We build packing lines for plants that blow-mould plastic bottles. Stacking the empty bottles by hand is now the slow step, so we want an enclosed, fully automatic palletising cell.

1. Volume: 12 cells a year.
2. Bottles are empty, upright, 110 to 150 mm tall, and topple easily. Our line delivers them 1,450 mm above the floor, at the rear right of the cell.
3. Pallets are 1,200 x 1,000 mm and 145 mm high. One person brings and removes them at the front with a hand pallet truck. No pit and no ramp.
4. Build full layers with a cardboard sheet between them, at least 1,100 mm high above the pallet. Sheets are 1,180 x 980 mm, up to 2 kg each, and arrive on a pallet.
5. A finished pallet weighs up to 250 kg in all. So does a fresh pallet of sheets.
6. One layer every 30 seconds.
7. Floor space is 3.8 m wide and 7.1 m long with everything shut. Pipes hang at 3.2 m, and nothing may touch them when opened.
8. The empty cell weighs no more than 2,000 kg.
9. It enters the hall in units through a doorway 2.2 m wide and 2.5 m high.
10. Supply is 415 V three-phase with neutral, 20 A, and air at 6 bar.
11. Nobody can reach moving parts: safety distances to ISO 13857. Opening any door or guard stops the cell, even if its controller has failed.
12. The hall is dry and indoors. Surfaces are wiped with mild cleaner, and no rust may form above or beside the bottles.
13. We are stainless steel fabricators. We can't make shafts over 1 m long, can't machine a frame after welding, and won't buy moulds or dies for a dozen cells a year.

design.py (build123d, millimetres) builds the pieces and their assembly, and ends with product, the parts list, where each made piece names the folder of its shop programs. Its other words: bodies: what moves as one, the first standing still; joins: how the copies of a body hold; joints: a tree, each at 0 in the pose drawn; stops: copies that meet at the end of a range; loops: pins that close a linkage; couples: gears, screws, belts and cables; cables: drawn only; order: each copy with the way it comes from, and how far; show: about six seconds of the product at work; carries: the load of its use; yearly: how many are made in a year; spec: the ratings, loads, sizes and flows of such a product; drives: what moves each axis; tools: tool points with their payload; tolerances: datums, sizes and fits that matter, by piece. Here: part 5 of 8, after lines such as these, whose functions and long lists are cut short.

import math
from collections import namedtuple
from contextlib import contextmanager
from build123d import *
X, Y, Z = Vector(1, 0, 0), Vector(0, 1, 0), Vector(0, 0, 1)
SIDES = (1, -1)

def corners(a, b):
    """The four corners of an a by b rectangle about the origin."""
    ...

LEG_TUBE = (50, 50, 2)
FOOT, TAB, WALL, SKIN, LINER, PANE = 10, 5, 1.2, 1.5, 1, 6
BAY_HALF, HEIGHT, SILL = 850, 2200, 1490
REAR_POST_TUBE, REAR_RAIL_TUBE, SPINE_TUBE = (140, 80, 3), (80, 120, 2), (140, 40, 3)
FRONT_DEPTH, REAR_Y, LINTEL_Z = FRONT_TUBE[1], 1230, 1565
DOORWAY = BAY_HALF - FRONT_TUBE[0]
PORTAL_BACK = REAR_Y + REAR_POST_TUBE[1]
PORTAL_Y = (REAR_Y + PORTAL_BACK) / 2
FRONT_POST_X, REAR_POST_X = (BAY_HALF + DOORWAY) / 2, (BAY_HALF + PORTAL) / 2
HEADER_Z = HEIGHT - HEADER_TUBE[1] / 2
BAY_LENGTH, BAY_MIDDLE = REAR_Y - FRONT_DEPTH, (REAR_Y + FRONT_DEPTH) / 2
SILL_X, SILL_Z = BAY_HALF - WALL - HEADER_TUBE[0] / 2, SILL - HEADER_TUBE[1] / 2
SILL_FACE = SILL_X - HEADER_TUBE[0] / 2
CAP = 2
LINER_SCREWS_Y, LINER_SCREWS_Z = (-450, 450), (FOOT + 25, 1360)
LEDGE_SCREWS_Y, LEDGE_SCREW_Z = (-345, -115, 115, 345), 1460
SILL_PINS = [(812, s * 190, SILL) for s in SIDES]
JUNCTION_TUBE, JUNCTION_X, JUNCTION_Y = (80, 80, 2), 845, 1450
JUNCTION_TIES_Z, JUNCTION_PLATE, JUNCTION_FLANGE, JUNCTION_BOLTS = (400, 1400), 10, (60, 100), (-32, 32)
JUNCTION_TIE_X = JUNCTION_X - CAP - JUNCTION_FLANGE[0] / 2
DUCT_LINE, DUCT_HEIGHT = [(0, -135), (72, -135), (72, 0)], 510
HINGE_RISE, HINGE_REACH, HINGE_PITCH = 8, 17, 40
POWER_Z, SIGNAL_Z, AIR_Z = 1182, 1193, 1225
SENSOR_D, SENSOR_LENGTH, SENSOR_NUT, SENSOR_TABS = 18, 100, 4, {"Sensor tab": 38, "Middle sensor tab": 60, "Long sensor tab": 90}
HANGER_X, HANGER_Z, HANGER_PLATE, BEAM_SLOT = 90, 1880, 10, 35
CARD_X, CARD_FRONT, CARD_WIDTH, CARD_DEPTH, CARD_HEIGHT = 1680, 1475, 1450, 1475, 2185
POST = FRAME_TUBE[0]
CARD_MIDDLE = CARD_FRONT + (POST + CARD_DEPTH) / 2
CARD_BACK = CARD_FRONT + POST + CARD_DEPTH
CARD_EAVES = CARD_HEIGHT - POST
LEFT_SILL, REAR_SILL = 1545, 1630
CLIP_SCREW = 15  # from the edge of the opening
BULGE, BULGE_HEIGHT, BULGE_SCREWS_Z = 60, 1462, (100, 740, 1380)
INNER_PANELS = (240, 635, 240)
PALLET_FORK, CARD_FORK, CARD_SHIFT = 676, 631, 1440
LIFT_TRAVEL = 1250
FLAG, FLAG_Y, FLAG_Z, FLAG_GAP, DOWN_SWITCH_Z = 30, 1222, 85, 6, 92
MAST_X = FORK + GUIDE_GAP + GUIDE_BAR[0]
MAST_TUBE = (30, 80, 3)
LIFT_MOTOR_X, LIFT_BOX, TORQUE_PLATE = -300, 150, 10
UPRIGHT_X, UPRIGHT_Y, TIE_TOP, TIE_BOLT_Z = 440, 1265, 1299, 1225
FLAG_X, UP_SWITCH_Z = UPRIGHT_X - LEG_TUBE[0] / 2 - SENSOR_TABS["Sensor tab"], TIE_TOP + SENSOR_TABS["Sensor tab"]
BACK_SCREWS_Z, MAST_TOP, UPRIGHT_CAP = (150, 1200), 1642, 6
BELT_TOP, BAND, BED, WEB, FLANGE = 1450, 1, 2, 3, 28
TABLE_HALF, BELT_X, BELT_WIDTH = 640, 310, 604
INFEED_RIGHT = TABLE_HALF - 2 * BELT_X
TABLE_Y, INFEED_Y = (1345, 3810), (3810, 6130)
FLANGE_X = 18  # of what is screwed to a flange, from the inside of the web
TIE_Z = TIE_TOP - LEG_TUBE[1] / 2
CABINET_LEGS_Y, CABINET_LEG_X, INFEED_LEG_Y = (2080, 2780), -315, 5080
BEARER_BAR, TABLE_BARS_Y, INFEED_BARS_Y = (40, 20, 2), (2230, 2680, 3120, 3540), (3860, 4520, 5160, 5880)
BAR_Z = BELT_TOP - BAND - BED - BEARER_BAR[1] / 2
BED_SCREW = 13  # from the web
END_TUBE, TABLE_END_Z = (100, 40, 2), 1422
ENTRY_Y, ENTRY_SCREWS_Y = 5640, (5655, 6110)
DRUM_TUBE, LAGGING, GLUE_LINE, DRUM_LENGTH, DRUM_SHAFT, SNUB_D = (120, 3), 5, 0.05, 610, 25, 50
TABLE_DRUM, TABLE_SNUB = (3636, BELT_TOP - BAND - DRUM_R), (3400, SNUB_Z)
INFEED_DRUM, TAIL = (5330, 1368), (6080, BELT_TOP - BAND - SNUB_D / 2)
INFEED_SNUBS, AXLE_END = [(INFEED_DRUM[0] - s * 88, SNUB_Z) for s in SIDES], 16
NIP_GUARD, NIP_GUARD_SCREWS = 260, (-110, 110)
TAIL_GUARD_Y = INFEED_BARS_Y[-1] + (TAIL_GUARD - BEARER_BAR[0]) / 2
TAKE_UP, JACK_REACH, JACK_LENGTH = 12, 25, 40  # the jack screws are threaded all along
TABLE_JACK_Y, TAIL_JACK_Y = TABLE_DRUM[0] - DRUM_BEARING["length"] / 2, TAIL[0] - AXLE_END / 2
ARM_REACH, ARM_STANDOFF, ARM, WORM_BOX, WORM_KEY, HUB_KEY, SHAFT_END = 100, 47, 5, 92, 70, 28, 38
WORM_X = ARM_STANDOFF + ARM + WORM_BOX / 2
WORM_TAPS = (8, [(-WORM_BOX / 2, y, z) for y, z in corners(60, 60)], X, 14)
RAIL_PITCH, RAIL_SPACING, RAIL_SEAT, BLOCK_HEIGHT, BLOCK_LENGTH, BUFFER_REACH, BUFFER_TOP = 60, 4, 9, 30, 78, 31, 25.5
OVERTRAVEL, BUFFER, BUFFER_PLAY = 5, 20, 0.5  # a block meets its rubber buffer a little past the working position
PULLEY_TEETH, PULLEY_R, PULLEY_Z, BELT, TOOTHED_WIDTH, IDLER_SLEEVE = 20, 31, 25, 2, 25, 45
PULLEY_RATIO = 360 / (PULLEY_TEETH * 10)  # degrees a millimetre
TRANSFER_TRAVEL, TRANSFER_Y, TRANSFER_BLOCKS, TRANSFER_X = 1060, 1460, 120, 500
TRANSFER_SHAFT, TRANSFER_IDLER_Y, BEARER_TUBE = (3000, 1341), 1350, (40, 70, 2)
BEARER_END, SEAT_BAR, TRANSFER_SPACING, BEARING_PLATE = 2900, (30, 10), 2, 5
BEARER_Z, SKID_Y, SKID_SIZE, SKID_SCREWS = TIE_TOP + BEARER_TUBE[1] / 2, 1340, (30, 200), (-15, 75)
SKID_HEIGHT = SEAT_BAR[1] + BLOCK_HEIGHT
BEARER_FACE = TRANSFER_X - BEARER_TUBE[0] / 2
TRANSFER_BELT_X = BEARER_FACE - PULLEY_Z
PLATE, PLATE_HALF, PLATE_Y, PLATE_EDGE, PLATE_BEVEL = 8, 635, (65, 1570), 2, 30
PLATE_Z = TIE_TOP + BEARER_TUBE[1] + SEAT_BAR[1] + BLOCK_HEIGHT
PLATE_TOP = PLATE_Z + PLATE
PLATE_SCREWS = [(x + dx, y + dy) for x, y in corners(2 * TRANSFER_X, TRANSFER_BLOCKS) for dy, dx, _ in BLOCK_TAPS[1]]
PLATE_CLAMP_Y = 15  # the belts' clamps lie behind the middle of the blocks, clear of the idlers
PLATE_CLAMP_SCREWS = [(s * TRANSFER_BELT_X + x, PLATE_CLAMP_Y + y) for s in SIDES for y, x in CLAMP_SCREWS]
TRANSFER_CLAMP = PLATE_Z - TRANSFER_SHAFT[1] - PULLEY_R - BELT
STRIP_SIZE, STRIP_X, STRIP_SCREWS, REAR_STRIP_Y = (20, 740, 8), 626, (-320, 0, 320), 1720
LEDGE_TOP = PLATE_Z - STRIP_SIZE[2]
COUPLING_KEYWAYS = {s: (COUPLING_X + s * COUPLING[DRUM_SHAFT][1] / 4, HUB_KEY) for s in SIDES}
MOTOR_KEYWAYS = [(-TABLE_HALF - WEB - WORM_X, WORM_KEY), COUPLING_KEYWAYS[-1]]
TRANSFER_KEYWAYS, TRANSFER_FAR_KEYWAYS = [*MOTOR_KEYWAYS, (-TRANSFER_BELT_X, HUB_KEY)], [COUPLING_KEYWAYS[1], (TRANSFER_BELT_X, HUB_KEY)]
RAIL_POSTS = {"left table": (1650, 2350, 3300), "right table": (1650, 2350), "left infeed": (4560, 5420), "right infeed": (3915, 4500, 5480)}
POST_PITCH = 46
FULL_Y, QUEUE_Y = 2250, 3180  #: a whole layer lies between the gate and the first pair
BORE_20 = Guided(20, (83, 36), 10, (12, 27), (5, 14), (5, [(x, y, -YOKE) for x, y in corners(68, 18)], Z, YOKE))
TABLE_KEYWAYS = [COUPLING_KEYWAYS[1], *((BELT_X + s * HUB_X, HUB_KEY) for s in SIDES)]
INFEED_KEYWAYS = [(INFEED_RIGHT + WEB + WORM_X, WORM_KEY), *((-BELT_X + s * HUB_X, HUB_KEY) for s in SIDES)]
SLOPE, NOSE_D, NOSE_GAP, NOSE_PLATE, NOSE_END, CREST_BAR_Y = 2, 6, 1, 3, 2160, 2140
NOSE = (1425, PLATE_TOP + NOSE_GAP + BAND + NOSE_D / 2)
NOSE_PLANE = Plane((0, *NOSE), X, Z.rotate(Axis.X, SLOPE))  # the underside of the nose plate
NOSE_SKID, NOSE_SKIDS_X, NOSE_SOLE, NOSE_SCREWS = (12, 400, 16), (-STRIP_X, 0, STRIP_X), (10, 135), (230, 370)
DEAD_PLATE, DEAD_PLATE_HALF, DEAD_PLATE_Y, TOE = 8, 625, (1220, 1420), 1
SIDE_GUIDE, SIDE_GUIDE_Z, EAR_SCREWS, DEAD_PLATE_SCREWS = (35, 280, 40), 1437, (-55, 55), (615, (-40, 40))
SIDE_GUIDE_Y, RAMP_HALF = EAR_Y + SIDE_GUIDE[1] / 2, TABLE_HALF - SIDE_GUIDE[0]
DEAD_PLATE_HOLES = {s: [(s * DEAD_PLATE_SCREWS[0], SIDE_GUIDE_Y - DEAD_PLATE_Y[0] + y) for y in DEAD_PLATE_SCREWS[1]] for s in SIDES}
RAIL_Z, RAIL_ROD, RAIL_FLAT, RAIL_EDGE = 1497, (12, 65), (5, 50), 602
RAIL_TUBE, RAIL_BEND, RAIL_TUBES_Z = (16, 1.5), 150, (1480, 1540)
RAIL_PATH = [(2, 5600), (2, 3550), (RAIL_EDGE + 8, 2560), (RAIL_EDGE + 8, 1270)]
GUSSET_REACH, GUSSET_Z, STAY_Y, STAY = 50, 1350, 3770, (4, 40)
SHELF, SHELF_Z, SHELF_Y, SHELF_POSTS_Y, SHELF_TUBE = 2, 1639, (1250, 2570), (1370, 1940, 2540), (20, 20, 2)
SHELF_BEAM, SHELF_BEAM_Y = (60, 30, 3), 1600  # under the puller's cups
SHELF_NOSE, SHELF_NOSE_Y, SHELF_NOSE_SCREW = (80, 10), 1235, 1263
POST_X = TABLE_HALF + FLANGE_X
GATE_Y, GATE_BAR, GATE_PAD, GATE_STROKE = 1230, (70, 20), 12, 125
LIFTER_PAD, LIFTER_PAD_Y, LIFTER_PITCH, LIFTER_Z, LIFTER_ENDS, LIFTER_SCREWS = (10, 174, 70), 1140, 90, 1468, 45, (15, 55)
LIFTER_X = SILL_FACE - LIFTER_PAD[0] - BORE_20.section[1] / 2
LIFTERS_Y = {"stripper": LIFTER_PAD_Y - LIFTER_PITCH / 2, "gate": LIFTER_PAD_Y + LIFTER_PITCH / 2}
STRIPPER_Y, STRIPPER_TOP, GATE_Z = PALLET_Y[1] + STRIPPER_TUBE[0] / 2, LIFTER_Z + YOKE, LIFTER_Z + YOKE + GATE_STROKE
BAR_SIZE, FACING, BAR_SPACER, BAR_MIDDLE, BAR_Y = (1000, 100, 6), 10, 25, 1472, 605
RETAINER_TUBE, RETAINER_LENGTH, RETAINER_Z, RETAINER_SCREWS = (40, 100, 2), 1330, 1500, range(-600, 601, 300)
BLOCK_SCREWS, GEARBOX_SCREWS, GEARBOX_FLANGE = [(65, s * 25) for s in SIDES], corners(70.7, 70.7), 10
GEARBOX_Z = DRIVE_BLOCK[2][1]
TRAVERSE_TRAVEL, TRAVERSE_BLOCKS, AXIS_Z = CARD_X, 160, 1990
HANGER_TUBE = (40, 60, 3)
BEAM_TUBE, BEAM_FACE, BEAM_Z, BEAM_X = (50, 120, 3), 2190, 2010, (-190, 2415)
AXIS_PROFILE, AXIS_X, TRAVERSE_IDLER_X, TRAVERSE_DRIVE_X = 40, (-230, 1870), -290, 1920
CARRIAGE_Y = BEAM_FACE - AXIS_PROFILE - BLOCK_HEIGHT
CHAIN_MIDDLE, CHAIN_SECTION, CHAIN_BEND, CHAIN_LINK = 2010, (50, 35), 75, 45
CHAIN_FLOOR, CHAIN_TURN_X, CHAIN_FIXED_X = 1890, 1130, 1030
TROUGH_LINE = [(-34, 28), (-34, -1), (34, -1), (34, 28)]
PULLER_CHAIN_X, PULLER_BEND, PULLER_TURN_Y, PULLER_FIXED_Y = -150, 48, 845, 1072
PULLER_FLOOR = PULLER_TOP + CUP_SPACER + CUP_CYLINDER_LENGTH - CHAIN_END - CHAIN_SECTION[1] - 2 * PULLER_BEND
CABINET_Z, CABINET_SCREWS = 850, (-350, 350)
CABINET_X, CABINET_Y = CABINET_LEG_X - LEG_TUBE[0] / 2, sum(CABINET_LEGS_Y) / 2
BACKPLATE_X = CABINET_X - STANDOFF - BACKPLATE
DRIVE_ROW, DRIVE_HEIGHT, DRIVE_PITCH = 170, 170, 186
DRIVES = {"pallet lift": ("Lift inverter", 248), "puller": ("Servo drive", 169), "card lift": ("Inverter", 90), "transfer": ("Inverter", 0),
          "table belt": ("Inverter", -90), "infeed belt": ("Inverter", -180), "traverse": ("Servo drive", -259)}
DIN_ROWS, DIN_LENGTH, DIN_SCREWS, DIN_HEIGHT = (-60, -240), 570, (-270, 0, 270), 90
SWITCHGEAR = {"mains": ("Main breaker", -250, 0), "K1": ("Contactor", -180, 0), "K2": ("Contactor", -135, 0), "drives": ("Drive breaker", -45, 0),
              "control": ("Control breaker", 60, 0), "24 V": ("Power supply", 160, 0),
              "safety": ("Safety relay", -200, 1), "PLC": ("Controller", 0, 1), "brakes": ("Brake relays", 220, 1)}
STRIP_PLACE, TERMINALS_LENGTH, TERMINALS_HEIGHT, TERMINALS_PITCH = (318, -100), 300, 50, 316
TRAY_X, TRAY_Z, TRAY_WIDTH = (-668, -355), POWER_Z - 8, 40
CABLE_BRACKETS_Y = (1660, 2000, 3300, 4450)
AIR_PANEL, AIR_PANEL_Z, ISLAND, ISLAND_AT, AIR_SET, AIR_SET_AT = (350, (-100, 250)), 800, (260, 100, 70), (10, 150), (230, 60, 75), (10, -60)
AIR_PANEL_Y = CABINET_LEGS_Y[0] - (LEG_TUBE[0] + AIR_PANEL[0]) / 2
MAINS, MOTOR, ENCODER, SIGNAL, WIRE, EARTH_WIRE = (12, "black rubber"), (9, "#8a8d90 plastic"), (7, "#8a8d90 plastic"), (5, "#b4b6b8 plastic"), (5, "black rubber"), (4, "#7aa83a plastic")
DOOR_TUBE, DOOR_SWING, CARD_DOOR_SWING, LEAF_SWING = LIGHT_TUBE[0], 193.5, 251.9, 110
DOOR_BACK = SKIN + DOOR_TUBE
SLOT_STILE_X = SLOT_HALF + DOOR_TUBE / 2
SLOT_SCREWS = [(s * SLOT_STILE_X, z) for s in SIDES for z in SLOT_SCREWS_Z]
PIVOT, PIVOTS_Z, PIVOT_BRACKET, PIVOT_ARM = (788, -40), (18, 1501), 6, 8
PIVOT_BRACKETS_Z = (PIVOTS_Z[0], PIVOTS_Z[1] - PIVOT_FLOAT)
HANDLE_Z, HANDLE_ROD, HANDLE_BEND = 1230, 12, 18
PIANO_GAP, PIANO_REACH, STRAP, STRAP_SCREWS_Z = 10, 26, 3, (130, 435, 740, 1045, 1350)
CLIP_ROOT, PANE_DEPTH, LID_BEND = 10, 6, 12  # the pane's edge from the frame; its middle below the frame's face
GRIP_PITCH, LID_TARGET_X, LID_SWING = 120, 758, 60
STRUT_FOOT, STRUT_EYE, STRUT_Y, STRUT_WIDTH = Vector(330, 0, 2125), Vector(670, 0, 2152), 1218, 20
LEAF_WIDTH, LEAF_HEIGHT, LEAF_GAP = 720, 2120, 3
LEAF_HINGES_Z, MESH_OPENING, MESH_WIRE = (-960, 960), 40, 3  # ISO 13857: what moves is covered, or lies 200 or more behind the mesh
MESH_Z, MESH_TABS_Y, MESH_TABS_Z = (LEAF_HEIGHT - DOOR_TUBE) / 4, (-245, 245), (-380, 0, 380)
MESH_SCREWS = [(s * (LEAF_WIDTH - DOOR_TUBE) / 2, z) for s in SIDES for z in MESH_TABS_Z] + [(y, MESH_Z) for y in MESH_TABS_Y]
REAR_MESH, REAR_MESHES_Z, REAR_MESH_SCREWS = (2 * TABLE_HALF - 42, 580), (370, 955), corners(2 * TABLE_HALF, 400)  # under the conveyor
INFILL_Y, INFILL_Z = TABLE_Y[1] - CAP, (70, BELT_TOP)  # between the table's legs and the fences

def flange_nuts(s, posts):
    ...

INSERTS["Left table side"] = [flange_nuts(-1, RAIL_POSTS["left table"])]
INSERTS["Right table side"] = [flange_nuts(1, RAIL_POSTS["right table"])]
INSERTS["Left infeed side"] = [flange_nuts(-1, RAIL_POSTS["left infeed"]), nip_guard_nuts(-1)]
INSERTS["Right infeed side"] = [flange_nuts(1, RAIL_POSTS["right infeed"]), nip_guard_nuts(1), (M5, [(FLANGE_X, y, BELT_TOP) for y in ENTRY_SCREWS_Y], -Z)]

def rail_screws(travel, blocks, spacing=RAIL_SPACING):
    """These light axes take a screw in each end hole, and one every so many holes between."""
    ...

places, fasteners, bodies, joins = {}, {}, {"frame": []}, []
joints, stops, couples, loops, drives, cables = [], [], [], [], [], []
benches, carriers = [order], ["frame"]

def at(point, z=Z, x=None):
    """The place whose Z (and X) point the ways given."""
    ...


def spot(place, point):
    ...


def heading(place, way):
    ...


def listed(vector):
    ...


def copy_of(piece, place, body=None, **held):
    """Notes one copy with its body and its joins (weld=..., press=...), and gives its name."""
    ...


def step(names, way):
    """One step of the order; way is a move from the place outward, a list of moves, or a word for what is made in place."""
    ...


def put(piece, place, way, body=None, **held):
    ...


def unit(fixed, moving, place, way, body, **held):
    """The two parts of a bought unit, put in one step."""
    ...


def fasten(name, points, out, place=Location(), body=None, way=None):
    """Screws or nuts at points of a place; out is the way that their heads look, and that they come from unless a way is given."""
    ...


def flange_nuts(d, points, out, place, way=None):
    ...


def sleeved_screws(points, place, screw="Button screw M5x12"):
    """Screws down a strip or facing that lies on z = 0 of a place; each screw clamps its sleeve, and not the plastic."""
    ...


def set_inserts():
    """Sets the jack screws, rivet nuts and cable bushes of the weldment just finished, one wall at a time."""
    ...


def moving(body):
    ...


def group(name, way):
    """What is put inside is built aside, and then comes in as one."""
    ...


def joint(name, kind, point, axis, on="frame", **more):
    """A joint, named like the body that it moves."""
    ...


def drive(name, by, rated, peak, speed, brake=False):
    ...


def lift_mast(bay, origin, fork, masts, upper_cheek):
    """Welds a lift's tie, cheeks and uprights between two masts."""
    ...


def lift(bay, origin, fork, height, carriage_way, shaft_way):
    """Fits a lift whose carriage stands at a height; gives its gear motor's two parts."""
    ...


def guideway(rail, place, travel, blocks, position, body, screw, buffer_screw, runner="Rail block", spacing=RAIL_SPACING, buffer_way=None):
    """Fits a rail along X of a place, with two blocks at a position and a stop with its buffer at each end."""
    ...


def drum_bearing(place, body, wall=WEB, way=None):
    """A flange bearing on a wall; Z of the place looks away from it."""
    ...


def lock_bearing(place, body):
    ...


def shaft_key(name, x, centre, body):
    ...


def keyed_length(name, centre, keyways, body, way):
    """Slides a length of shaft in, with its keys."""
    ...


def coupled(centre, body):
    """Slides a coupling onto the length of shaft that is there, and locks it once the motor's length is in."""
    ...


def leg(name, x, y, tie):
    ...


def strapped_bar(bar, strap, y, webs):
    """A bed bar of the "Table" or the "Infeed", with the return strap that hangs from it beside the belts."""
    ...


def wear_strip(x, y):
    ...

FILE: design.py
def worm_drive(motor, body, centre, webs, s):
    """A shaft's bearing on each of the webs (side: x), and on side s its gear motor with a torque arm."""
    ends = {k: at((x + k * WEB, *centre), X * k, Z) for k, x in webs.items()}
    for place in ends.values():
        drum_bearing(place, body)
        lock_bearing(place, body)
    place = ends[s]
    middle = spot(place, (0, 0, WORM_X))
    shaft_key("Worm key", middle.X, centre, body)
    with group(f"{body} motor", X * s * 110):
        parts = step([copy_of(motor, at(middle, Z, X * s)), copy_of(f"{motor} output", at(middle, X * s, Z), body)], Z)
        put("Torque arm", place * Pos(0, 0, ARM_STANDOFF), -X * s)
        fasten("Button screw M8x16", [(y, z, ARM_STANDOFF) for _, y, z in WORM_TAPS[1]], -Z, place)
    put("Torque arm spacer", place * Pos(0, ARM_REACH), [-Y * s * 50, X * s * 100])
    flange_nuts(10, [(0, ARM_REACH, -WEB)], -Z, place, way=-Z * 150)
    fasten("Cap screw M10x70", [(0, ARM_REACH, ARM_STANDOFF + ARM)], Z, place)
    joint(body, "hinge", (0, *centre), X)
    return parts


def conveyor(name, s, drum, webs, rollers):
    """One belt with its drum, drive and rollers (centre, whether it lies outside the loop)."""
    body, x, wheels = f"{name.lower()} belt", s * BELT_X, []
    hubs = [at((x + k * DRUM_LENGTH / 2, *drum), X * k, Z) for k in SIDES]
    for centre, outside in rollers:
        roller_body, place = f"{body} roller {len(wheels) + 1}", at((x, *centre), X)
        wheels.append((roller_body, unit("Roller axle", "Conveyor roller", place, Z, roller_body)[1], outside))
        for k in SIDES:
            fasten("Button screw M8x16", [(0, 0, k * (TABLE_HALF - BELT_X + WEB))], Z * k, place)
        joint(roller_body, "hinge", place.position, X)
    with moving(body), group(f"{body} drum", -Z * 200):
        shell = put("Drum shell", (x, *drum), Z)
        for place in hubs:
            put("Drum hub", place, heading(place, Z), weld=shell)
        lagging = put("Drum lagging", (x, *drum), X * 650, glue=shell)
    if s > 0:
        keyed_length("Table drum shaft", drum, TABLE_KEYWAYS[1:], body, X * 900)
        inner = at((-INFEED_RIGHT - WEB, *drum), -X, Z)
        drum_bearing(inner, body)
        lock_bearing(inner, body)
        shaft_key("Hub key", COUPLING_KEYWAYS[1][0], drum, body)
        with coupled(drum, body):
            keyed_length("Table motor shaft", drum, MOTOR_KEYWAYS, body, -X * 700)
    else:
        keyed_length("Infeed drum shaft", drum, INFEED_KEYWAYS, body, -X * 900)
    for place in hubs:
        fasten("Set screw M6x6", [(-DRUM_SHAFT / 2 - 6, 0, 11)], -X, place, body)
    drive(body, worm_drive("Belt motor", body, drum, dict(zip(SIDES, webs)), -s), 65, 95, 210)
    return body, lagging, wheels


def servo_belt(name, place, centres, idler_screw):
    """The drive block on a face at a place, and the idler toward its -X; gives the names of the two pulleys."""
    body, out = name.lower(), heading(place, Z)
    with group(f"{body} drive", out * 60):
        put("Drive block", place, out)
        servo = unit(f"{name} servo", "Servo output", place, out, f"{body} pulley")
        fasten("Cap screw M6x20", [(x, y, GEARBOX_Z + GEARBOX_FLANGE) for x, y in GEARBOX_SCREWS], Z, place)
        wheel = put("Servo pulley", place, -out, f"{body} pulley")
        fasten("Set screw M6x12", [(-20, 0, PULLEY_Z)], -X, place, f"{body} pulley")
    far = place * Pos(-centres, 0)
    _, idler = unit("Idler pulley hub", "Idler pulley", far, out, f"{body} idler")
    fasten(idler_screw, [(0, 0, IDLER_SLEEVE)], Z, far)
    for part, where in (("pulley", place), ("idler", far)):
        joint(f"{body} {part}", "hinge", spot(where, Z * PULLEY_Z), out)
    drive(body, servo, 370, 1100, 1000)  # 1.27 Nm at 3000 rpm through 10:1, 200 mm a turn
    return wheel, idler


def belt_couples(body, wheels, clamp, belt, sense):
    couples.append({"follows": f"{body} pulley", "drive": body, "ratio": sense * PULLEY_RATIO, "between": [wheels[0], clamp], "belt": belt})
    couples.append({"follows": f"{body} idler", "drive": f"{body} pulley", "between": [wheels[1], wheels[0]], "belt": belt})


def suction_cups(stem, drop, place, points, plate):
    stems = step([copy_of(stem, place * Pos(p)) for p in points], -Z)
    fasten("Nut M12", [(x, y, plate) for x, y in points], Z, place)
    return step([copy_of("Suction cup", place * Pos(x, y, -drop), press=name) for (x, y), name in zip(points, stems)], -Z)


sensors = {}


def sensor_seat(name, kind, root, along, looks, proud, on, tab="Sensor tab"):
    """Welds a tab that stands along a way from its root, for a sensor whose face will stand proud of the root."""
    place = at(root, looks, along)
    put(tab, place, along * 20, weld=on)
    sensors[name] = kind, place * Pos(SENSOR_TABS[tab], 0), proud


def lift_switch(name, root, along, on):
    """The seat of a switch that looks forward at a lift's flag."""
    sensor_seat(name, "Proximity switch", root, along, -Y, UPRIGHT_Y - FLAG_Y - FLAG_GAP, on)

def lay(leads, start, *way, side=Y, body="frame"):
    """Up to three leads side by side, or four in a square. The way lists (axis, coordinate to run to), with a radius for a wide bend after it, and the bodies that take them over."""
    points, thickest = [(body, Vector(start), 0)], max(d for d, _ in leads)
    for leg in way:
        if isinstance(leg, str):
            body = leg
        else:
            axis, to, radius = (*leg, 4 * thickest + 3 * len(leads) - 3)[:3]
            points.append((body, points[-1][1] + axis * (to - points[-1][1].dot(axis)), radius))
    runs = [b - a for (_, a, _), (_, b, _) in zip(points, points[1:])]
    room = [run.length * (0.95 if k in (0, len(runs) - 1) else 0.49) for k, run in enumerate(runs)]
    stations = [(*points[0][:2], runs[0].normalized(), side)]
    for k, (owner, corner, radius) in enumerate(points[1:-1]):
        before, after, radius = runs[k].normalized(), runs[k + 1].normalized(), min(radius, *room[k:k + 2])
        stations.append((owner, corner - before * radius, before, side))
        side = side.rotate(Axis((0, 0, 0), before.cross(after)), 90)
        stations.append((owner, corner + after * radius, after, side))
    stations.append((*points[-1][:2], runs[-1].normalized(), side))
    for k, (d, finish) in enumerate(leads):
        u, v = corners(1, 1)[k] if len(leads) == 4 else (k - (len(leads) - 1) / 2, 0)
        through = [[owner, listed(p + (beside * u + ahead.cross(beside) * v) * (thickest + 0.5)), listed(ahead)] for owner, p, ahead, beside in stations]
        cables.append({"d": d, "finish": finish, "through": through})


def from_drive(name, leads, lane, *way):
    """Leads that rise from a drive and leave the cabinet in a lane."""
    lay(leads, (BACKPLATE_X - 10 * lane - 14, CABINET_Y - DRIVES[name][1], CABINET_Z + DRIVE_ROW + DRIVE_HEIGHT / 2), (Z, POWER_Z), *way, side=X)


def from_terminals(s, ways):
    """Signal cables from the front (1) or the rear (-1) terminal strip, which leave the cabinet above the motor cables."""
    for k, way in enumerate(ways):
        start = (BACKPLATE_X - TERMINALS_HEIGHT, CABINET_Y - s * STRIP_PLACE[0], CABINET_Z + STRIP_PLACE[1] + 135 - 15 * k)
        lay([SIGNAL], start, (X, BACKPLATE_X - 100 - 6 * k), (Z, SIGNAL_Z), *way)


def to_sensor(name, *axes):
    """The last legs of a way, to a sensor's plug."""
    _, place, proud = sensors[name]
    return [(axis, spot(place, Z * (proud - SENSOR_LENGTH)).dot(axis)) for axis in axes]


def from_island(valve, leads, *way, branch=0):
    """Leads from a valve, or from one branch (1, -1) of the Y fittings on a valve that works two cylinders."""
    start = spot(AIR_FACE, (ISLAND_AT[0] + 112 - 32 * valve, ISLAND_AT[1] + 10 * branch, ISLAND[2]))
    lay(leads, start, (X, -575 - 9 * valve + 2.2 * branch), (Z, AIR_Z), *way)


def panel_wire(lead, start, end, channel, depth):
    """A wire between two terminals (x, y) of the backplate, along the channel between their rows."""
    lay([lead], (BACKPLATE_X - depth, CABINET_Y - start[0], CABINET_Z + start[1]), (Z, CABINET_Z + channel), (Y, CABINET_Y - end[0]), (Z, CABINET_Z + end[1]))


def terminal(name, s, off=0):
    """A terminal on the upper (1) or lower (-1) side of a piece of switchgear."""
    _, x, row = SWITCHGEAR[name]
    return x + off, DIN_ROWS[row] + s * DIN_HEIGHT / 2


def fit_sensors(names, way=-Z):
    for kind, place, proud in (sensors[name] for name in names):
        for z in (TAB, -SENSOR_NUT):
            put("Sensor nut", place * Pos(0, 0, z), heading(place, X) * 40)
        put(kind, place * Pos(0, 0, proud), heading(place, way) * ((proud if way.Z < 0 else SENSOR_LENGTH - proud) + 20))


def glaze(pane, place, clip, spots, way):
    """Pushes clips onto a pane's edges, sets it into its frame and screws the clips down."""
    with group(f"{pane.lower()} {len(places.get(pane, [])) + 1}", way):
        name = put(pane, place, way)
        for where in spots:
            put(clip, where, heading(where, -X) * 30, clamp=name)
    for where in spots:
        fasten("Button screw M5x16", [(-CLIP_SCREW, 0, 5)], Z, where)


def window(pane, middle, out, width, z, along, up):
    """An upright opening from z[0] to z[1], glazed on the face that looks toward out."""
    place = at((*middle, sum(z) / 2), out, Z.cross(out))
    spots = [place * at((x, s * (z[1] - z[0]) / 2, 0), Z, -Y * s) for s in SIDES for x in along]
    spots += [place * at((s * width / 2, y - sum(z) / 2, 0), Z, -X * s) for s in SIDES for y in up]
    glaze(pane, place * Pos(0, 0, -PANE_DEPTH), "Window clip", spots, out)


def door_frame(origin, half, stiles, rails, slot_stile_name, skin_name):
    """Welds a door: stiles (right, left) at half, rails (name, place), slot stiles and skin."""
    middle = origin + Y * (SKIN + DOOR_TUBE / 2)
    right = put(stiles[0], middle + X * half, Z)
    across = [put(name, Pos(middle) * place, -X, weld=right) for name, place in rails]
    left = put(stiles[1], middle - X * half, -X, weld=across)
    step([copy_of(slot_stile_name, middle + X * s * SLOT_STILE_X, weld=across[:2]) for s in SIDES], Y)
    return put(skin_name, origin, -Y, weld=[right, left])


def door_fittings(origin, handle_x, skin):
    plate = put("Handle plate", origin + (handle_x, 0, HANDLE_Z), -Y, weld=skin)
    put("Door handle", at(origin + (handle_x, -STRAP, HANDLE_Z), X, -Y), -Y, weld=plate)
    set_inserts()
    place = Pos(origin + Y * DOOR_BACK)
    put("Slot pane", place, Y)
    fasten("Button screw M5x16", [(x, PANE, z) for x, z in SLOT_SCREWS], Y, place)
    return plate


def hinges(spots, body):
    for place in spots:
        unit("Hinge leaf", "Hinge flap", place, heading(place, Z), body)
        for s in SIDES:
            fasten("Button screw M5x16", [(s * HINGE_REACH, k * HINGE_PITCH / 2, -2) for k in SIDES], Z, place, body if s > 0 else "frame")


def bridge_handle(place):
    put("Bridge handle", place, heading(place, Z))
    fasten("Button screw M5x35", [(s * GRIP_PITCH / 2, 0, 25) for s in SIDES], Z, place)


def guard_frame(name, place, stiles=("Guard stile", "Guard stile"), top="Guard rail", s=1):
    """Welds a guard's frame, whose outside is -X of the place; the first stile stands on side s."""
    with group(name, heading(place, -X)):
        reach = (LEAF_WIDTH - DOOR_TUBE) / 2
        first = put(stiles[0], place * at((0, s * reach, 0), Z * s), Z)
        rails = [put(rail, place * Pos(0, 0, k * (LEAF_HEIGHT - DOOR_TUBE) / 2), X, weld=first) for k, rail in zip(SIDES, (top, "Guard rail"))]
        rails.append(put("Guard middle rail", place, X, weld=first))
        return first, put(stiles[1], place * Pos(0, -s * reach), X, weld=rails), rails


def guard_post(name, cap, place, on=()):
    post = put(name, place, Z, weld=on)
    put(cap, place * Pos(0, 0, HEIGHT), Z, weld=post)
    put("Foot", at(place.position + Y * 10, Z, -Y), -X, weld=post)
    return post


def mesh(place):
    for s in SIDES:
        face = place * at((-DOOR_TUBE / 2, 0, s * MESH_Z), -X, -Y * s)
        put("Mesh panel", face, heading(face, Z) * 30)
        fasten("Button screw M5x12", [(x, y, MESH_WIRE) for x, y in MESH_SCREWS], Z, face)


# Stacking bay frame, TIG welded; the walls are stitch welded from inside
front_posts, rear_posts, sills = {}, {}, {}
for s in SIDES:
    with group(f"bay side {s}", X * s * 300):
        foot = put("Wide foot", (s * FRONT_POST_X, 0, 0), Z)
        front_posts[s] = put("Hinge post" if s > 0 else "Latch post", at((s * FRONT_POST_X, FRONT_DEPTH / 2, 0), Z, X * s), Z, weld=foot)
        skirting = put("Skirting rail", at((s * SILL_X, BAY_MIDDLE, LINER_SCREWS_Z[0]), Z, X * s), Y * 200, weld=front_posts[s])
        sills[s] = put("Sill", at((s * SILL_X, BAY_MIDDLE, SILL_Z), Z, X * s), Y, weld=front_posts[s])
        rear_posts[s] = put("Rear post" if s > 0 else "Panel post", (s * REAR_POST_X, PORTAL_Y, 0), Y, weld=[skirting, sills[s]])
        put("Wide foot", at((s * FRONT_POST_X, PORTAL_BACK, 0), Z, -X), X * s * 200, weld=rear_posts[s])
        put("Rear post cap", (s * REAR_POST_X, PORTAL_Y, HEIGHT), Z, weld=rear_posts[s])
        put("Bay wall", (s * (BAY_HALF - WALL / 2), BAY_MIDDLE, 0), X * s, weld=[skirting, sills[s]])
    if s > 0:
        header = put("Header", (0, FRONT_DEPTH / 2, HEADER_Z), -Y, weld=front_posts[s])
        lintel = put("Lintel", (0, FRONT_DEPTH / 2, LINTEL_Z), -Y, weld=front_posts[s])
        rear_rail = put("Rear rail", (0, PORTAL_Y, HEIGHT - REAR_RAIL_TUBE[1] / 2), Y, weld=rear_posts[s])
joins += [[header, front_posts[-1], "weld"], [lintel, front_posts[-1], "weld"], [rear_rail, rear_posts[-1], "weld"]]
put("Spine", (0, BAY_MIDDLE, HEIGHT - SPINE_TUBE[1] / 2), Z, weld=[header, rear_rail])
HANGERS_Y, trough_seats = (FRONT_DEPTH / 2, PORTAL_Y), []
for name, y, rail in zip(("Front hanger", "Rear hanger"), HANGERS_Y, (header, rear_rail)):
    hangers = [put(name, (s * HANGER_X, y, HANGER_Z), -Z, weld=rail) for s in SIDES]
    trough_seats += [hangers[1], put("Hanger plate", (0, y, HANGER_Z), -Z, weld=hangers)]

# The rear posts are the pallet lift's masts
BASE_Z, SWITCH_ROOT = FOOT + POST / 2, Vector(UPRIGHT_X - LEG_TUBE[0] / 2, UPRIGHT_Y, 0)
lift_switch("pallet down", SWITCH_ROOT + Z * DOWN_SWITCH_Z, -X, lift_mast("Pallet", Vector(), PALLET_FORK, rear_posts, "Pallet idler cheek")[0])

# The bar that the layer is carried up to, and the seats of the gate's and the stripper's cylinders
put("Retaining bar", (0, FRONT_DEPTH + RETAINER_TUBE[0] / 2, RETAINER_Z), Y, weld=lintel)
for s, side in zip(SIDES, ("right", "left")):
    sensor_seat(f"{side} corner", "Photocell", (s * (DOORWAY + 12), FRONT_DEPTH, BAR_MIDDLE), Y, -X * s, 42, front_posts[s], "Long sensor tab")
    put("Cylinder pad", (s * (SILL_FACE - LIFTER_PAD[0] / 2), LIFTER_PAD_Y, LIFTER_Z), Z, weld=sills[s])

# The puller's trough hangs from the left hangers; door pivots and strut pads
put("Puller trough", (PULLER_CHAIN_X, 0, PULLER_FLOOR), -X, weld=trough_seats)
step([copy_of("Pivot bracket", (*PIVOT, z), weld=front_posts[1]) for z in PIVOT_BRACKETS_Z], -Y)
step([copy_of("Strut pad", at((s * STRUT_FOOT.X, STRUT_Y, STRUT_FOOT.Z), -Y), weld=rear_rail) for s in SIDES], -Y)

# Each frame is painted, with its sensor tabs masked, and gets its inserts
set_inserts()

JUNCTION = Vector(JUNCTION_X + JUNCTION_TUBE[0] / 2, JUNCTION_Y + JUNCTION_TUBE[1] / 2, 0)
CARD_LEFT, CARD_RIGHT = CARD_X - CARD_WIDTH / 2, CARD_X + CARD_WIDTH / 2
CARD_NEAR, CARD_FAR = CARD_MIDDLE - CARD_DEPTH / 2, CARD_MIDDLE + CARD_DEPTH / 2
CARD_LIFT, TOP_RAIL_Z = Vector(CARD_X, CARD_SHIFT, 0), CARD_HEIGHT - POST / 2
with group("card bay", Y * 400):
    junction_post = put("Junction post", JUNCTION, Z)
    put("Junction cap", JUNCTION + Z * HEIGHT, Z, weld=junction_post)
    junction_panel = put("Junction panel", (JUNCTION_X, PORTAL_BACK, 0), -X, weld=junction_post)
    bracket = put("Junction bracket", (JUNCTION_X, JUNCTION_Y, 0), X, weld=[junction_panel, junction_post])
    put("Junction bracket cap", (JUNCTION_X, JUNCTION_Y, FOOT + DUCT_HEIGHT), X, weld=bracket)
    for z in JUNCTION_TIES_Z:
        tie = put("Junction tie", (JUNCTION_TIE_X, PORTAL_BACK, z), Y * 250, weld=[junction_post, junction_panel])
        put("Junction flange", (JUNCTION_TIE_X, PORTAL_BACK, z), -Y, weld=tie)
    latch_post = put("Card latch post", (CARD_LEFT, CARD_NEAR, 0), X, weld=junction_post)
    put("Foot", (CARD_LEFT, CARD_NEAR, 0), X, weld=latch_post)
    put("Junction tab", (JUNCTION_X + JUNCTION_TUBE[0], 0, 0), -Y, weld=[junction_post, latch_post])
    side_rails = {-1: [put("Side rail", (CARD_LEFT, CARD_MIDDLE, z), X, weld=latch_post) for z in (BASE_Z, LEFT_SILL - POST / 2)]}
    left_post = put("Card left post", (CARD_LEFT, CARD_FAR, 0), Y, weld=side_rails[-1])
    put("Foot", at((CARD_LEFT, CARD_FAR, 0), Z, -Y), Y, weld=left_post)
    rear_rails = [put("Rear bottom rail", (CARD_X, CARD_FAR, BASE_Z), Y, weld=left_post), put("Rear sill", (CARD_X, CARD_FAR, REAR_SILL - POST / 2), Y, weld=left_post)]
    right_post = put("Card right post", (CARD_RIGHT, CARD_FAR, 0), X, weld=rear_rails)
    put("Foot", at((CARD_RIGHT, CARD_FAR, 0), Z, -X), X, weld=right_post)
    side_rails[1] = [put("Side rail", (CARD_RIGHT, CARD_MIDDLE, BASE_Z), X, weld=right_post), put("Right sill", at((CARD_RIGHT, CARD_MIDDLE, SILL - POST / 2), Z, -Y), X, weld=right_post)]
    hinge_post = put("Card hinge post", (CARD_RIGHT, CARD_NEAR, 0), X, weld=side_rails[1])
    put("Foot", (CARD_RIGHT, CARD_NEAR, 0), X, weld=hinge_post)
    top_rails = {-1: put("Left top rail", at((CARD_LEFT, CARD_MIDDLE, TOP_RAIL_Z), Z, Y), Z, weld=[latch_post, left_post]),
                 1: put("Right top rail", at((CARD_RIGHT, CARD_MIDDLE, TOP_RAIL_Z), Z, -Y), Z, weld=[hinge_post, right_post])}
    put("Front top rail", at((CARD_X, CARD_NEAR, TOP_RAIL_Z), Z, -X), Z, weld=[latch_post, hinge_post, *top_rails.values()])
    put("Rear top rail", (CARD_X, CARD_FAR, TOP_RAIL_Z), Z, weld=[left_post, right_post, *top_rails.values()])
    put("Rear wall", (CARD_X, CARD_BACK, 0), Y, weld=rear_rails)
    y = CARD_FRONT + POST
    for name, width in zip(("Narrow inner panel", "Wide inner panel", "Narrow inner panel"), INNER_PANELS):
        put(name, (CARD_LEFT + POST / 2, y + width / 2, 0), X, weld=side_rails[-1])
        y += width + 6

    # The card lift's masts are two flat tubes inside the rails
    masts = {s: put("Card mast", at(CARD_LIFT + (s * (CARD_FORK + MAST_X + MAST_TUBE[0] / 2), PORTAL_Y, 0), Z, X * s), -X * s, weld=side_rails[s]) for s in SIDES}
    card_uprights = lift_mast("Card", CARD_LIFT, CARD_FORK, masts, "Idler cheek")
    for s, upright in zip(SIDES, card_uprights):
        put("Upright cap", CARD_LIFT + (s * UPRIGHT_X, UPRIGHT_Y, MAST_TOP - UPRIGHT_CAP), Z, weld=upright)

    # The gantry beam and its chain's trough hang from the top rails
    reach = (CARD_WIDTH - POST + HANGER_TUBE[0]) / 2
    hangers = [put("Beam hanger", (CARD_X + s * reach, BEAM_FACE + BEAM_TUBE[0] + POST / 2, CARD_EAVES), -Z, weld=top_rails[s]) for s in SIDES]
    beam = put("Gantry beam", (0, BEAM_FACE + BEAM_TUBE[0] / 2, BEAM_Z), -Y, weld=hangers)
    put("Idler bracket", (TRAVERSE_IDLER_X, BEAM_FACE, AXIS_Z), -X, weld=beam)
    trough_hangers = [put("Trough hanger", (CARD_X + s * reach, CHAIN_MIDDLE + TROUGH_LINE[0][0] - (CAP + POST) / 2, CARD_EAVES), -Z, weld=top_rails[s]) for s in SIDES]
    put("Chain trough", (CARD_X, CHAIN_MIDDLE, CHAIN_FLOOR), Y, weld=trough_hangers)

    # Seats of its sensors
    for end, z in (("down", DOWN_SWITCH_Z), ("up", UP_SWITCH_Z)):
        lift_switch(f"card {end}", CARD_LIFT + SWITCH_ROOT + Z * z, -X, card_uprights[0])
    for end, x in (("belts", -100), ("pile", TRAVERSE_TRAVEL + 100)):
        sensor_seat(f"head over {end}", "Proximity switch", (x, BEAM_FACE + 2 * TAB, BEAM_Z - BEAM_TUBE[1] / 2), -Z, -Y, BEAM_FACE + TAB - CARRIAGE_Y, beam)
    sensor_seat("card level", "Photocell", (CARD_LEFT, CARD_FRONT + POST + INNER_PANELS[0] + 6 + INNER_PANELS[1] / 2, LEFT_SILL - POST), -Z, X, 28, side_rails[-1][1], "Long sensor tab")
    set_inserts()
fasten("Button screw M8x25", [(JUNCTION_TIE_X, PORTAL_BACK + JUNCTION_PLATE, z + dz) for z in JUNCTION_TIES_Z for dz in JUNCTION_BOLTS], Y)

# Liners, and the cylinders of the stripper (drawn down) and of the gate (drawn up)
lifters = {}
for s in SIDES:
    place = at((s * (SILL_FACE - LINER / 2), BAY_MIDDLE, 0), Z, X * s)
    put("Bay liner", place, [-X * s * 10, Z * 10, -X * s * 40])
    fasten("Button screw M5x10", [(-LINER / 2, y, z) for y in LINER_SCREWS_Y for z in LINER_SCREWS_Z], -X, place)
    for body, out in (("stripper", 0), ("gate", GATE_STROKE)):
        place = at((s * LIFTER_X, LIFTERS_Y[body], LIFTER_Z), -Z, Y * s)
        lifters[body] = step([copy_of(f"{body.capitalize()} cylinder", place), copy_of(f"{body.capitalize()} piston", place * Pos(0, 0, -out), body)], -X * s)
        fasten("Cap screw M5x45", [(k * BORE_20.screws[1], -BORE_20.section[1] / 2, z) for k in SIDES for z in LIFTER_SCREWS], -Y, place)

# Lifts. Pallet: 1.5 kW at 1420 rpm and 43:1 gives 33 rpm, 0.2 m/s and 400 Nm. Cards: 0.37 kW and 170:1 gives 0.05 m/s and 390 Nm
# The brakes, 20 and 5 Nm, sit on the motor shafts: through box and sprockets each holds over 14 kN, against a load of 3 kN
drive("pallet lift", lift("Pallet", Vector(), PALLET_FORK, LIFT_TRAVEL, [Z * 360, Y * 400, -Z * 355, Y * 1200], [Z * 220, Y * 600]), 6900, 10000, 200, brake=True)
drive("card lift", lift("Card", CARD_LIFT, CARD_FORK, 0, [Z * 1560, -Y * 300, -Z * 1000, -Y * 1400], [Z * 220, X * 1600]), 6700, 10000, 50, brake=True)
pallet_back, card_back = (Pos(origin + Y * (UPRIGHT_Y - LEG_TUBE[1] / 2)) for origin in (Vector(), CARD_LIFT))
put("Pallet back liner", pallet_back, -Y * 50)
with group("card liner", [-Y * 10, Z * 120, -Y * 200]):
    sheet = put("Card back liner", card_back, X)
    put("Card left liner", card_back, -X, weld=sheet)
for place in (pallet_back, card_back):
    fasten("Button screw M5x10", [(s * UPRIGHT_X, -LINER, z) for s in SIDES for z in BACK_SCREWS_Z], -Y, place)
CORNER_CELLS = ["right corner", "left corner"]
fit_sensors(CORNER_CELLS, Z)
fit_sensors([name for name in sensors if name not in CORNER_CELLS])
place = Pos(CARD_LIFT + (0, UPRIGHT_Y, MAST_TOP + WALL / 2))
put("Mast cover", place, Z * 700)
fasten("Button screw M6x8", [(s * UPRIGHT_X, 0, WALL / 2) for s in SIDES], Z, place)
place = Pos(CARD_RIGHT + (POST + WALL) / 2, CARD_MIDDLE, 0)
with group("right wall", X):
    wall = put("Right wall", place, X)
    put("Right wall cap", place * Pos(0, 0, BULGE_HEIGHT), Z, weld=wall)
fasten("Button screw M6x12", [(WALL / 2, s * CARD_DEPTH / 2, z) for s in SIDES for z in BULGE_SCREWS_Z], X, place)

# Ledges that carry the transfer plate over the pallet; two screw heads on each sill keep the shut lid from being pushed in
for s in SIDES:
    place = at((s * SILL_FACE, BAY_MIDDLE, 0), Z, X * s)
    with group(f"ledge {s}", Z * 800):
        put("Plate ledge", place, Z)
        set_inserts()
    fasten("Button screw M5x12", [(-WEB, y, LEDGE_SCREW_Z) for y in LEDGE_SCREWS_Y], -X, place)
    wear_strip(s * STRIP_X, BAY_MIDDLE)
    fasten("Cap screw M6x20", [(s * x, BAY_MIDDLE + y, z) for x, y, z in SILL_PINS], Z)
tie_bolts = [at((s * UPRIGHT_X + LEG_TUBE[0] / 2, UPRIGHT_Y, TIE_BOLT_Z), X) for s in SIDES]
step([copy_of("Upright sleeve", place) for place in tie_bolts], X * 55)

# The conveyor is built on its own legs, and pushed into the stacking bay from behind
with group("conveyor", Y * 1500):
    # Its frame is TIG welded; the front tie will lie on the uprights of the stacking bay
    ties = {UPRIGHT_Y: put("Front tie", (0, UPRIGHT_Y, TIE_Z), Z)}
    step([copy_of("Tie lug", (s * UPRIGHT_X - (LEG_TUBE[0] + TAB) / 2, UPRIGHT_Y, TIE_BOLT_Z), weld=ties[UPRIGHT_Y]) for s in SIDES], -Z)
    ears = {s: put("Gate ear", (s * (TABLE_HALF + TAB / 2), 0, 0), Z, weld=ties[UPRIGHT_Y]) for s in SIDES}
    table_sides = {s: put(f"{side} table side", (s * TABLE_HALF, 0, 0), Y, weld=ears[s]) for s, side in zip(SIDES, ("Right", "Left"))}
    for y in (*CABINET_LEGS_Y, TABLE_SNUB[0], TABLE_Y[1]):
        ties[y] = put("Table tie", (0, y, TIE_Z), -Z, weld=table_sides.values())
    cabinet_legs = [leg("Cabinet leg", CABINET_LEG_X, y, ties[y]) for y in CABINET_LEGS_Y]
    table_legs = {s: leg("Table leg", s * TABLE_HALF, TABLE_Y[1], ties[TABLE_Y[1]]) for s in SIDES}
    bearers = {s: put(f"{side} rail bearer", (s * TRANSFER_X, TRANSFER_Y, BEARER_Z), Z, weld=[ties[y] for y in (UPRIGHT_Y, *CABINET_LEGS_Y)]) for s, side in zip(SIDES, ("Right", "Left"))}
    put("Skid bearer", (0, SKID_Y, BEARER_Z), Z, weld=ties[UPRIGHT_Y])
    snub_hanger = put("Snub hanger", (-INFEED_RIGHT, 0, 0), Z, weld=[ties[TABLE_SNUB[0]], ties[TABLE_Y[1]]])
    for s in SIDES:
        put("Rail seat", (s * TRANSFER_X, TRANSFER_Y, PLATE_Z - BLOCK_HEIGHT), Z, weld=bearers[s])
        put("Bearing plate", (s * (BEARER_FACE - BEARING_PLATE / 2), *TRANSFER_SHAFT), -X * s, weld=bearers[s])
        put("Strip carrier", (s * STRIP_X, REAR_STRIP_Y, LEDGE_TOP), -X * s * 50, weld=table_sides[s])
    put("Table bed bar", (0, CREST_BAR_Y, BAR_Z + BED - NOSE_PLATE), Z, weld=table_sides.values())
    for y in TABLE_BARS_Y:
        strapped_bar("Table", "Table" if y < TABLE_SNUB[0] else "Infeed", y, table_sides.values())
    table_end = put("Table end", (0, TABLE_Y[1] - END_TUBE[0] / 2, TABLE_END_Z), Z, weld=table_sides[1])
    put("End bulkhead", (0, TABLE_Y[1] - 10, 0), Y, weld=[ties[TABLE_Y[1]], table_end])
    infeed_sides = [put("Right infeed side", (INFEED_RIGHT, 0, 0), Y, weld=[ties[TABLE_Y[1]], table_end]), put("Left infeed side", (-TABLE_HALF, 0, 0), Y, weld=[ties[TABLE_Y[1]], table_sides[-1]])]
    step([copy_of("Rail gusset", (INFEED_RIGHT, y, 0), weld=infeed_sides[0]) for y in RAIL_POSTS["right infeed"][:2]], X)
    tie = put("Infeed tie", (-BELT_X, INFEED_LEG_Y, TIE_Z), -Z, weld=infeed_sides)
    for x in (INFEED_RIGHT, -TABLE_HALF):
        leg("Conveyor leg", x, INFEED_LEG_Y, tie)
    step([copy_of("Nip bulkhead", (-BELT_X, y, 0), weld=infeed_sides) for y in (INFEED_Y[0] + 10, *(INFEED_DRUM[0] + s * NIP_GUARD / 2 for s in SIDES))], Z * 160)
    strapped_bar("Infeed", "Infeed", INFEED_BARS_Y[0], infeed_sides)
    for y in INFEED_BARS_Y[1:]:
        put("Infeed bed bar", (-BELT_X, y, BAR_Z), Z, weld=infeed_sides)
    for s in SIDES:
        put("Rear infill", at((0, INFILL_Y, 0), Z, X * s), X * s, weld=table_legs[s])
    step([copy_of("Shelf post", (s * POST_X, y, BELT_TOP), weld=table_sides[s]) for s in SIDES for y in (*SHELF_POSTS_Y, SHELF_BEAM_Y)], Z)

    # Lugs for the screws that tension and track the belts: at the table drum's three bearings, and at the infeed's tail roller
    take_ups = [(at((x, TABLE_JACK_Y, TABLE_DRUM[1]), Z, X * s), on) for s, x, on in
                ((1, TABLE_HALF + WEB, table_sides[1]), (-1, -TABLE_HALF - WEB, table_sides[-1]), (-1, -INFEED_RIGHT - WEB, snub_hanger))]
    take_ups += [(at((x, TAIL_JACK_Y, TAIL[1]), Z, -X * s), on) for s, x, on in zip(SIDES, (INFEED_RIGHT, -TABLE_HALF), infeed_sides)]
    for place, on in take_ups:
        put("Take-up lug", Pos(-Y * JACK_REACH) * place, heading(place, X), weld=on)
    for s, x, on in zip(SIDES, (INFEED_RIGHT, -TABLE_HALF), infeed_sides):
        put("Tail guard", at((x, TAIL_GUARD_Y, TAIL[1]), Z, -X * s), -X * s, weld=on)

    # Cable brackets, the air panel and the seats of the conveyor's sensors
    cable_brackets = step([copy_of("Cable bracket", (0, y, 0), weld=table_sides[-1] if y < TABLE_Y[1] else infeed_sides[1]) for y in CABLE_BRACKETS_Y], -Z)
    AIR_FACE = at((CABINET_X + 10, AIR_PANEL_Y, AIR_PANEL_Z), -X, -Y)
    put("Air panel", AIR_FACE, -Y, weld=cabinet_legs[0])
    for end, y in (("out", PLATE_Y[1] + 15), ("back", PLATE_Y[1] + TRANSFER_TRAVEL - 15)):
        sensor_seat(f"plate {end}", "Proximity switch", (-TRANSFER_X - BEARER_TUBE[0] / 2, y, TRANSFER_SHAFT[1]), -X, Z, PLATE_Z - 4 - TRANSFER_SHAFT[1], bearers[-1])
    for name, s, y, tab in (("left belt full", -1, FULL_Y, "Long sensor tab"), ("right belt full", 1, FULL_Y, "Middle sensor tab"), ("queue", -1, QUEUE_Y, "Long sensor tab")):
        sensor_seat(name, "Photocell", (s * POST_X, y, BELT_TOP), Z, -X * s, 35, table_sides[s], tab)
    lift_switch("pallet up", (FLAG_X, UPRIGHT_Y, TIE_TOP), Z, ties[UPRIGHT_Y])
    sensor_seat("stack top", "Photocell", (LIFT_MOTOR_X, UPRIGHT_Y, TIE_TOP), Z, -Y, 30, ties[UPRIGHT_Y])

    set_inserts()

    # Transfer plate: 0.55 kW at 1400 rpm and 20:1 gives 70 rpm, 0.23 m/s and 58 Nm
    TRANSFER_SCREWS = rail_screws(TRANSFER_TRAVEL, TRANSFER_BLOCKS, TRANSFER_SPACING)
    for s in SIDES:
        wear_strip(s * STRIP_X, REAR_STRIP_Y)
        guideway("Transfer rail", at((s * TRANSFER_X, TRANSFER_Y, PLATE_Z - BLOCK_HEIGHT), Z, Y), TRANSFER_TRAVEL, TRANSFER_BLOCKS, 0, "transfer",
                 "Button screw M5x16", "Button screw M5x35", "Sliding block" if s > 0 else "Floating block", TRANSFER_SPACING, [Z * 12, -Y * 40, Z * 200])
    place = Pos(0, SKID_Y, PLATE_Z - SKID_HEIGHT)
    put("Plate skid", place, -Y * 350)
    sleeved_screws([(0, y) for y in SKID_SCREWS], place)
    joint("transfer", "slide", (0, TRANSFER_Y, PLATE_Z), Y, range=[-OVERTRAVEL, TRANSFER_TRAVEL + OVERTRAVEL])
    faces, backs = ({s: at((s * BEARER_FACE, *TRANSFER_SHAFT), X * s * k, Z) for s in SIDES} for k in (-1, 1))
    body = "transfer shaft"
    pulleys = {s: put("Transfer pulley", faces[s], -Z, body) for s in SIDES}
    keyed_length("Transfer extension", TRANSFER_SHAFT, TRANSFER_FAR_KEYWAYS, body, [-X * 100, Z * 300])
    for s in SIDES:
        drum_bearing(backs[s], body, BEARING_PLATE, [X * s * 50, Z * 200])
    with coupled(TRANSFER_SHAFT, body) as sleeve_name:
        put("Transfer shaft", (0, *TRANSFER_SHAFT), -X * 700, body)
        for (x, _), hub in zip(TRANSFER_KEYWAYS[1:], (sleeve_name, pulleys[-1])):
            shaft_key("Hub key", x, TRANSFER_SHAFT, body)
            benches[-1][-1]["aside"] = {hub: listed(X * 50)}
    for s in SIDES:
        fasten("Set screw M6x12", [(-DRUM_SHAFT / 2 - 12, 0, PULLEY_Z)], -X, faces[s], body)
        lock_bearing(backs[s], body)
    drive("transfer", worm_drive("Transfer motor", body, TRANSFER_SHAFT, {-1: -TABLE_HALF}, -1), 1800, 2700, 230, brake=True)
    for s, side in zip(SIDES, ("right", "left")):
        place = at((s * BEARER_FACE, TRANSFER_IDLER_Y, TRANSFER_SHAFT[1]), -X * s)
        _, idler = unit("Idler pulley hub", "Idler pulley", place, -X * s, f"transfer {side} idler")
        put("Bearer sleeve", place * at((0, 0, -BEARER_TUBE[0]), -Z), X * s * 50)
        fasten("Cap screw M8x100", [(0, 0, IDLER_SLEEVE)], Z, place)
        fasten("Nut M8", [(0, 0, -BEARER_TUBE[0])], -Z, place)
        joint(f"transfer {side} idler", "hinge", spot(place, Z * PULLEY_Z), X)
        belt = put("Transfer belt", at(faces[s].position, -X * s, Y), "threaded")
        place = at((s * TRANSFER_BELT_X, TRANSFER_Y + PLATE_CLAMP_Y, PLATE_Z - TRANSFER_CLAMP), -Z, Y)
        put("Clamp plate", place, [-Z * 3, -X * s * 60], "transfer")
        clamp = put("Transfer clamp", place, Z, "transfer")
        if s > 0:
            couples.append({"follows": "transfer shaft", "drive": "transfer", "ratio": -PULLEY_RATIO, "between": [pulleys[s], clamp], "belt": belt})
        couples.append({"follows": f"transfer {side} idler", "drive": "transfer shaft", "between": [idler, pulleys[s]], "belt": belt})
    fit_sensors(["plate out", "plate back"])
    with moving("transfer"):
        place = Pos(0, TRANSFER_Y, PLATE_Z)
        put("Transfer plate", place, -Y * 1700)
        fasten("Sunk screw M5x16", [(x, y, PLATE - 0.3) for x, y in PLATE_SCREWS], Z, place)
        fasten("Sunk screw M5x50", [(x, y, PLATE - 0.3) for x, y in PLATE_CLAMP_SCREWS], Z, place)

    # The belts' knife edge
    with group("nose", Z * 250):
        nose = put("Nose plate", (0, 0, 0), Z)
        put("Nose bar", (0, *NOSE), -Y, weld=nose)
        step([copy_of("Nose skid", NOSE_PLANE.location * Pos(x, 0)) for x in NOSE_SKIDS_X], -Z)
        fasten("Sunk screw M4x12", [(x, y, NOSE_PLATE - 0.3) for x in NOSE_SKIDS_X for y in NOSE_SCREWS], Z, NOSE_PLANE.location)
    fasten("Button screw M5x12", [(s * (TABLE_HALF - BED_SCREW), CREST_BAR_Y, BELT_TOP - BAND) for s in SIDES], Z)

    # Belts: 0.37 kW at 1400 rpm and 40:1 gives 35 rpm, 0.24 m/s and 68 Nm
    conveyors = [conveyor("Table", 1, TABLE_DRUM, (TABLE_HALF, -TABLE_HALF), [(TABLE_SNUB, True)]),
                 conveyor("Infeed", -1, INFEED_DRUM, (INFEED_RIGHT, -TABLE_HALF), [(INFEED_SNUBS[0], True), (INFEED_SNUBS[1], True), (TAIL, False)])]
    fasten(f"Set screw M8x{JACK_LENGTH}", [spot(place, X * 10) - Y * JACK_LENGTH for place, _ in take_ups], -Y)
    for name, x, stations in (("Table bed", 0, TABLE_BARS_Y), ("Infeed bed", -BELT_X, INFEED_BARS_Y)):
        place = Pos(x, 0, BELT_TOP - BAND - BED)
        put(name, place, Z * 250)
        fasten("Button screw M5x10", [(s * (TABLE_HALF + x - BED_SCREW), y, BED) for s in SIDES for y in stations], Z, place)
    for body, lagging, wheels in conveyors:
        belt = put(body.capitalize(), (BELT_X if body == "table belt" else -BELT_X, 0, 0), "threaded")
        couples += [{"follows": wheel_body, "drive": body, "between": [wheel, lagging], "belt": belt, "crossed": outside} for wheel_body, wheel, outside in wheels]
    put("Side entry plate", (INFEED_RIGHT, ENTRY_Y, BELT_TOP), Z)
    fasten("Button screw M5x10", [(INFEED_RIGHT + FLANGE_X, y, BELT_TOP + BED) for y in ENTRY_SCREWS_Y], Z)
    place = Pos(-BELT_X, INFEED_DRUM[0], TIE_TOP)
    put("Nip cover", place, -Z)
    fasten("Button screw M5x10", [(s * (TABLE_HALF - BELT_X + FLANGE_X), y, -LINER) for s in SIDES for y in NIP_GUARD_SCREWS], -Z, place)
    with group("dead plate", Z * 300):
        place = Pos(0, DEAD_PLATE_Y[0], PLATE_TOP)
        put("Dead plate", place, Z)
        step([copy_of("Side guide", at((s * TABLE_HALF, SIDE_GUIDE_Y, PLATE_TOP + DEAD_PLATE), Z, X * s)) for s in SIDES], Z)
        sleeved_screws([(x, -y) for s in SIDES for x, y in DEAD_PLATE_HOLES[s]], place * at(Z * DEAD_PLATE, -Z), "Button screw M5x16")
    for s in SIDES:
        fasten("Button screw M5x20", [(s * (TABLE_HALF + TAB), SIDE_GUIDE_Y + y, SIDE_GUIDE_Z) for y in EAR_SCREWS], X * s)

    # Guide rails, set to the container by their rods
    rail_posts = {-1: [(-POST_X, -RAIL_EDGE, y) for y in RAIL_POSTS["left table"] + RAIL_POSTS["left infeed"]],
                  1: [(POST_X, RAIL_PATH[-1][0], y) for y in RAIL_POSTS["right table"]] + [(INFEED_RIGHT + FLANGE_X, RAIL_PATH[0][0], y) for y in RAIL_POSTS["right infeed"]]}
    every_post = rail_posts[-1] + rail_posts[1]
    step([copy_of("Rail bracket", (x, y, BELT_TOP)) for x, _, y in every_post], Z)
    fasten("Button screw M5x16", [(x, y + s * POST_PITCH / 2, BELT_TOP + 6) for x, _, y in every_post for s in SIDES], Z)
    with group("left guide rail", X * 90):
        rail = put("Left guide rail", (-RAIL_EDGE, 0, RAIL_Z), Z)
        step([copy_of("Rail rod", at((x - RAIL_FLAT[0], y, RAIL_Z), -X), weld=rail) for _, x, y in rail_posts[-1]], -X)
    with group("right guide rail", -X * 90):
        tubes = step([copy_of("Right guide rail", (0, 0, z)) for z in RAIL_TUBES_Z], -X)
        for _, x, y in rail_posts[1]:
            upright = put("Rail upright", (x + RAIL_TUBE[0] / 2, y, 0), X, weld=tubes)
            put("Rail rod", at((x + RAIL_TUBE[0] / 2 + 4, y, RAIL_Z), X), X, weld=upright)
        x = RAIL_PATH[0][0] + RAIL_TUBE[0] / 2
        upright = put("Rail upright", (x, STAY_Y, 0), X, weld=tubes)
        put("Rail stay", (x + 4, STAY_Y, 0), X, weld=upright)
    fasten("Button screw M6x12", [(x, y, RAIL_Z + RAIL_ROD[0] / 2 + 12) for x, _, y in every_post], Z)

    # Card shelf
    with group("card shelf", Z * 200):
        shelf = put("Card shelf", (0, 0, SHELF_Z), Z)
        step([copy_of("Shelf stiffener", (0, y, SHELF_Z - SHELF_TUBE[1] / 2), weld=shelf) for y in SHELF_POSTS_Y], -Z)
        put("Shelf beam", (0, SHELF_BEAM_Y, SHELF_Z - SHELF_BEAM[1] / 2), -Z, weld=shelf)
        put("Shelf nose", (0, SHELF_NOSE_Y, SHELF_Z), -Z)
        fasten("Button screw M6x12", [(s * POST_X, SHELF_NOSE_SCREW, SHELF_Z + SHELF) for s in SIDES], Z)
    fasten("Button screw M6x10", [(s * POST_X, y, SHELF_Z + SHELF) for s in SIDES for y in (*SHELF_POSTS_Y, SHELF_BEAM_Y)], Z)

    # Edge strips of the cable brackets
    for s in SIDES:
        step([copy_of("Edge strip", at((sum(TRAY_X) / 2, y + s * TRAY_WIDTH / 2, TRAY_Z), Z, X * s), clamp=on) for y, on in zip(CABLE_BRACKETS_Y, cable_brackets)], Y * s * 15)

    # Sensors of the conveyor
    fit_sensors(["left belt full", "right belt full", "queue", "stack top", "pallet up"])

    # The mesh that shuts the way in under the conveyor
    for z in REAR_MESHES_Z:
        place = at((0, TABLE_Y[1] + LEG_TUBE[1] / 2, z), Y)
        put("Rear mesh panel", place, Y * 30)
        fasten("Button screw M5x12", [(x, y, MESH_WIRE) for x, y in REAR_MESH_SCREWS], Z, place)

# The conveyor's lugs are bolted to the uprights
for place in tie_bolts:
    fasten("Cap screw M8x70", [(0, 0, -LEG_TUBE[0] - TAB)], -Z, place, way=[-X * 73, Y * 280, -X * 1500])
    fasten("Nut M8", [(0, 0, 0)], Z, place, way=[X * 20, Y * 280, -X * 1500])

# Gate and stripper. With the plate back, the belts pack the bottles behind the rows that the gate holds. Once both belts are full,
# gate and stripper rise, and belts and plate run together, so that the pack rides out on the plate and no bottle is pushed by another.
# After 1000 of feed the gate comes down and the belts stop; the plate's last 60 open the gap that the stripper drops into.
# For a 1200 x 800 pallet the gate rises 200 later, and the layer lies on the 800 next to the backstop.
with moving("gate"), group("gate", [-Y * 300, X * 1700]):
    bar = put("Gate bar", (0, GATE_Y, GATE_Z), Z)
    put("Gate pad", (0, GATE_Y, GATE_Z), -Z, glue=bar)
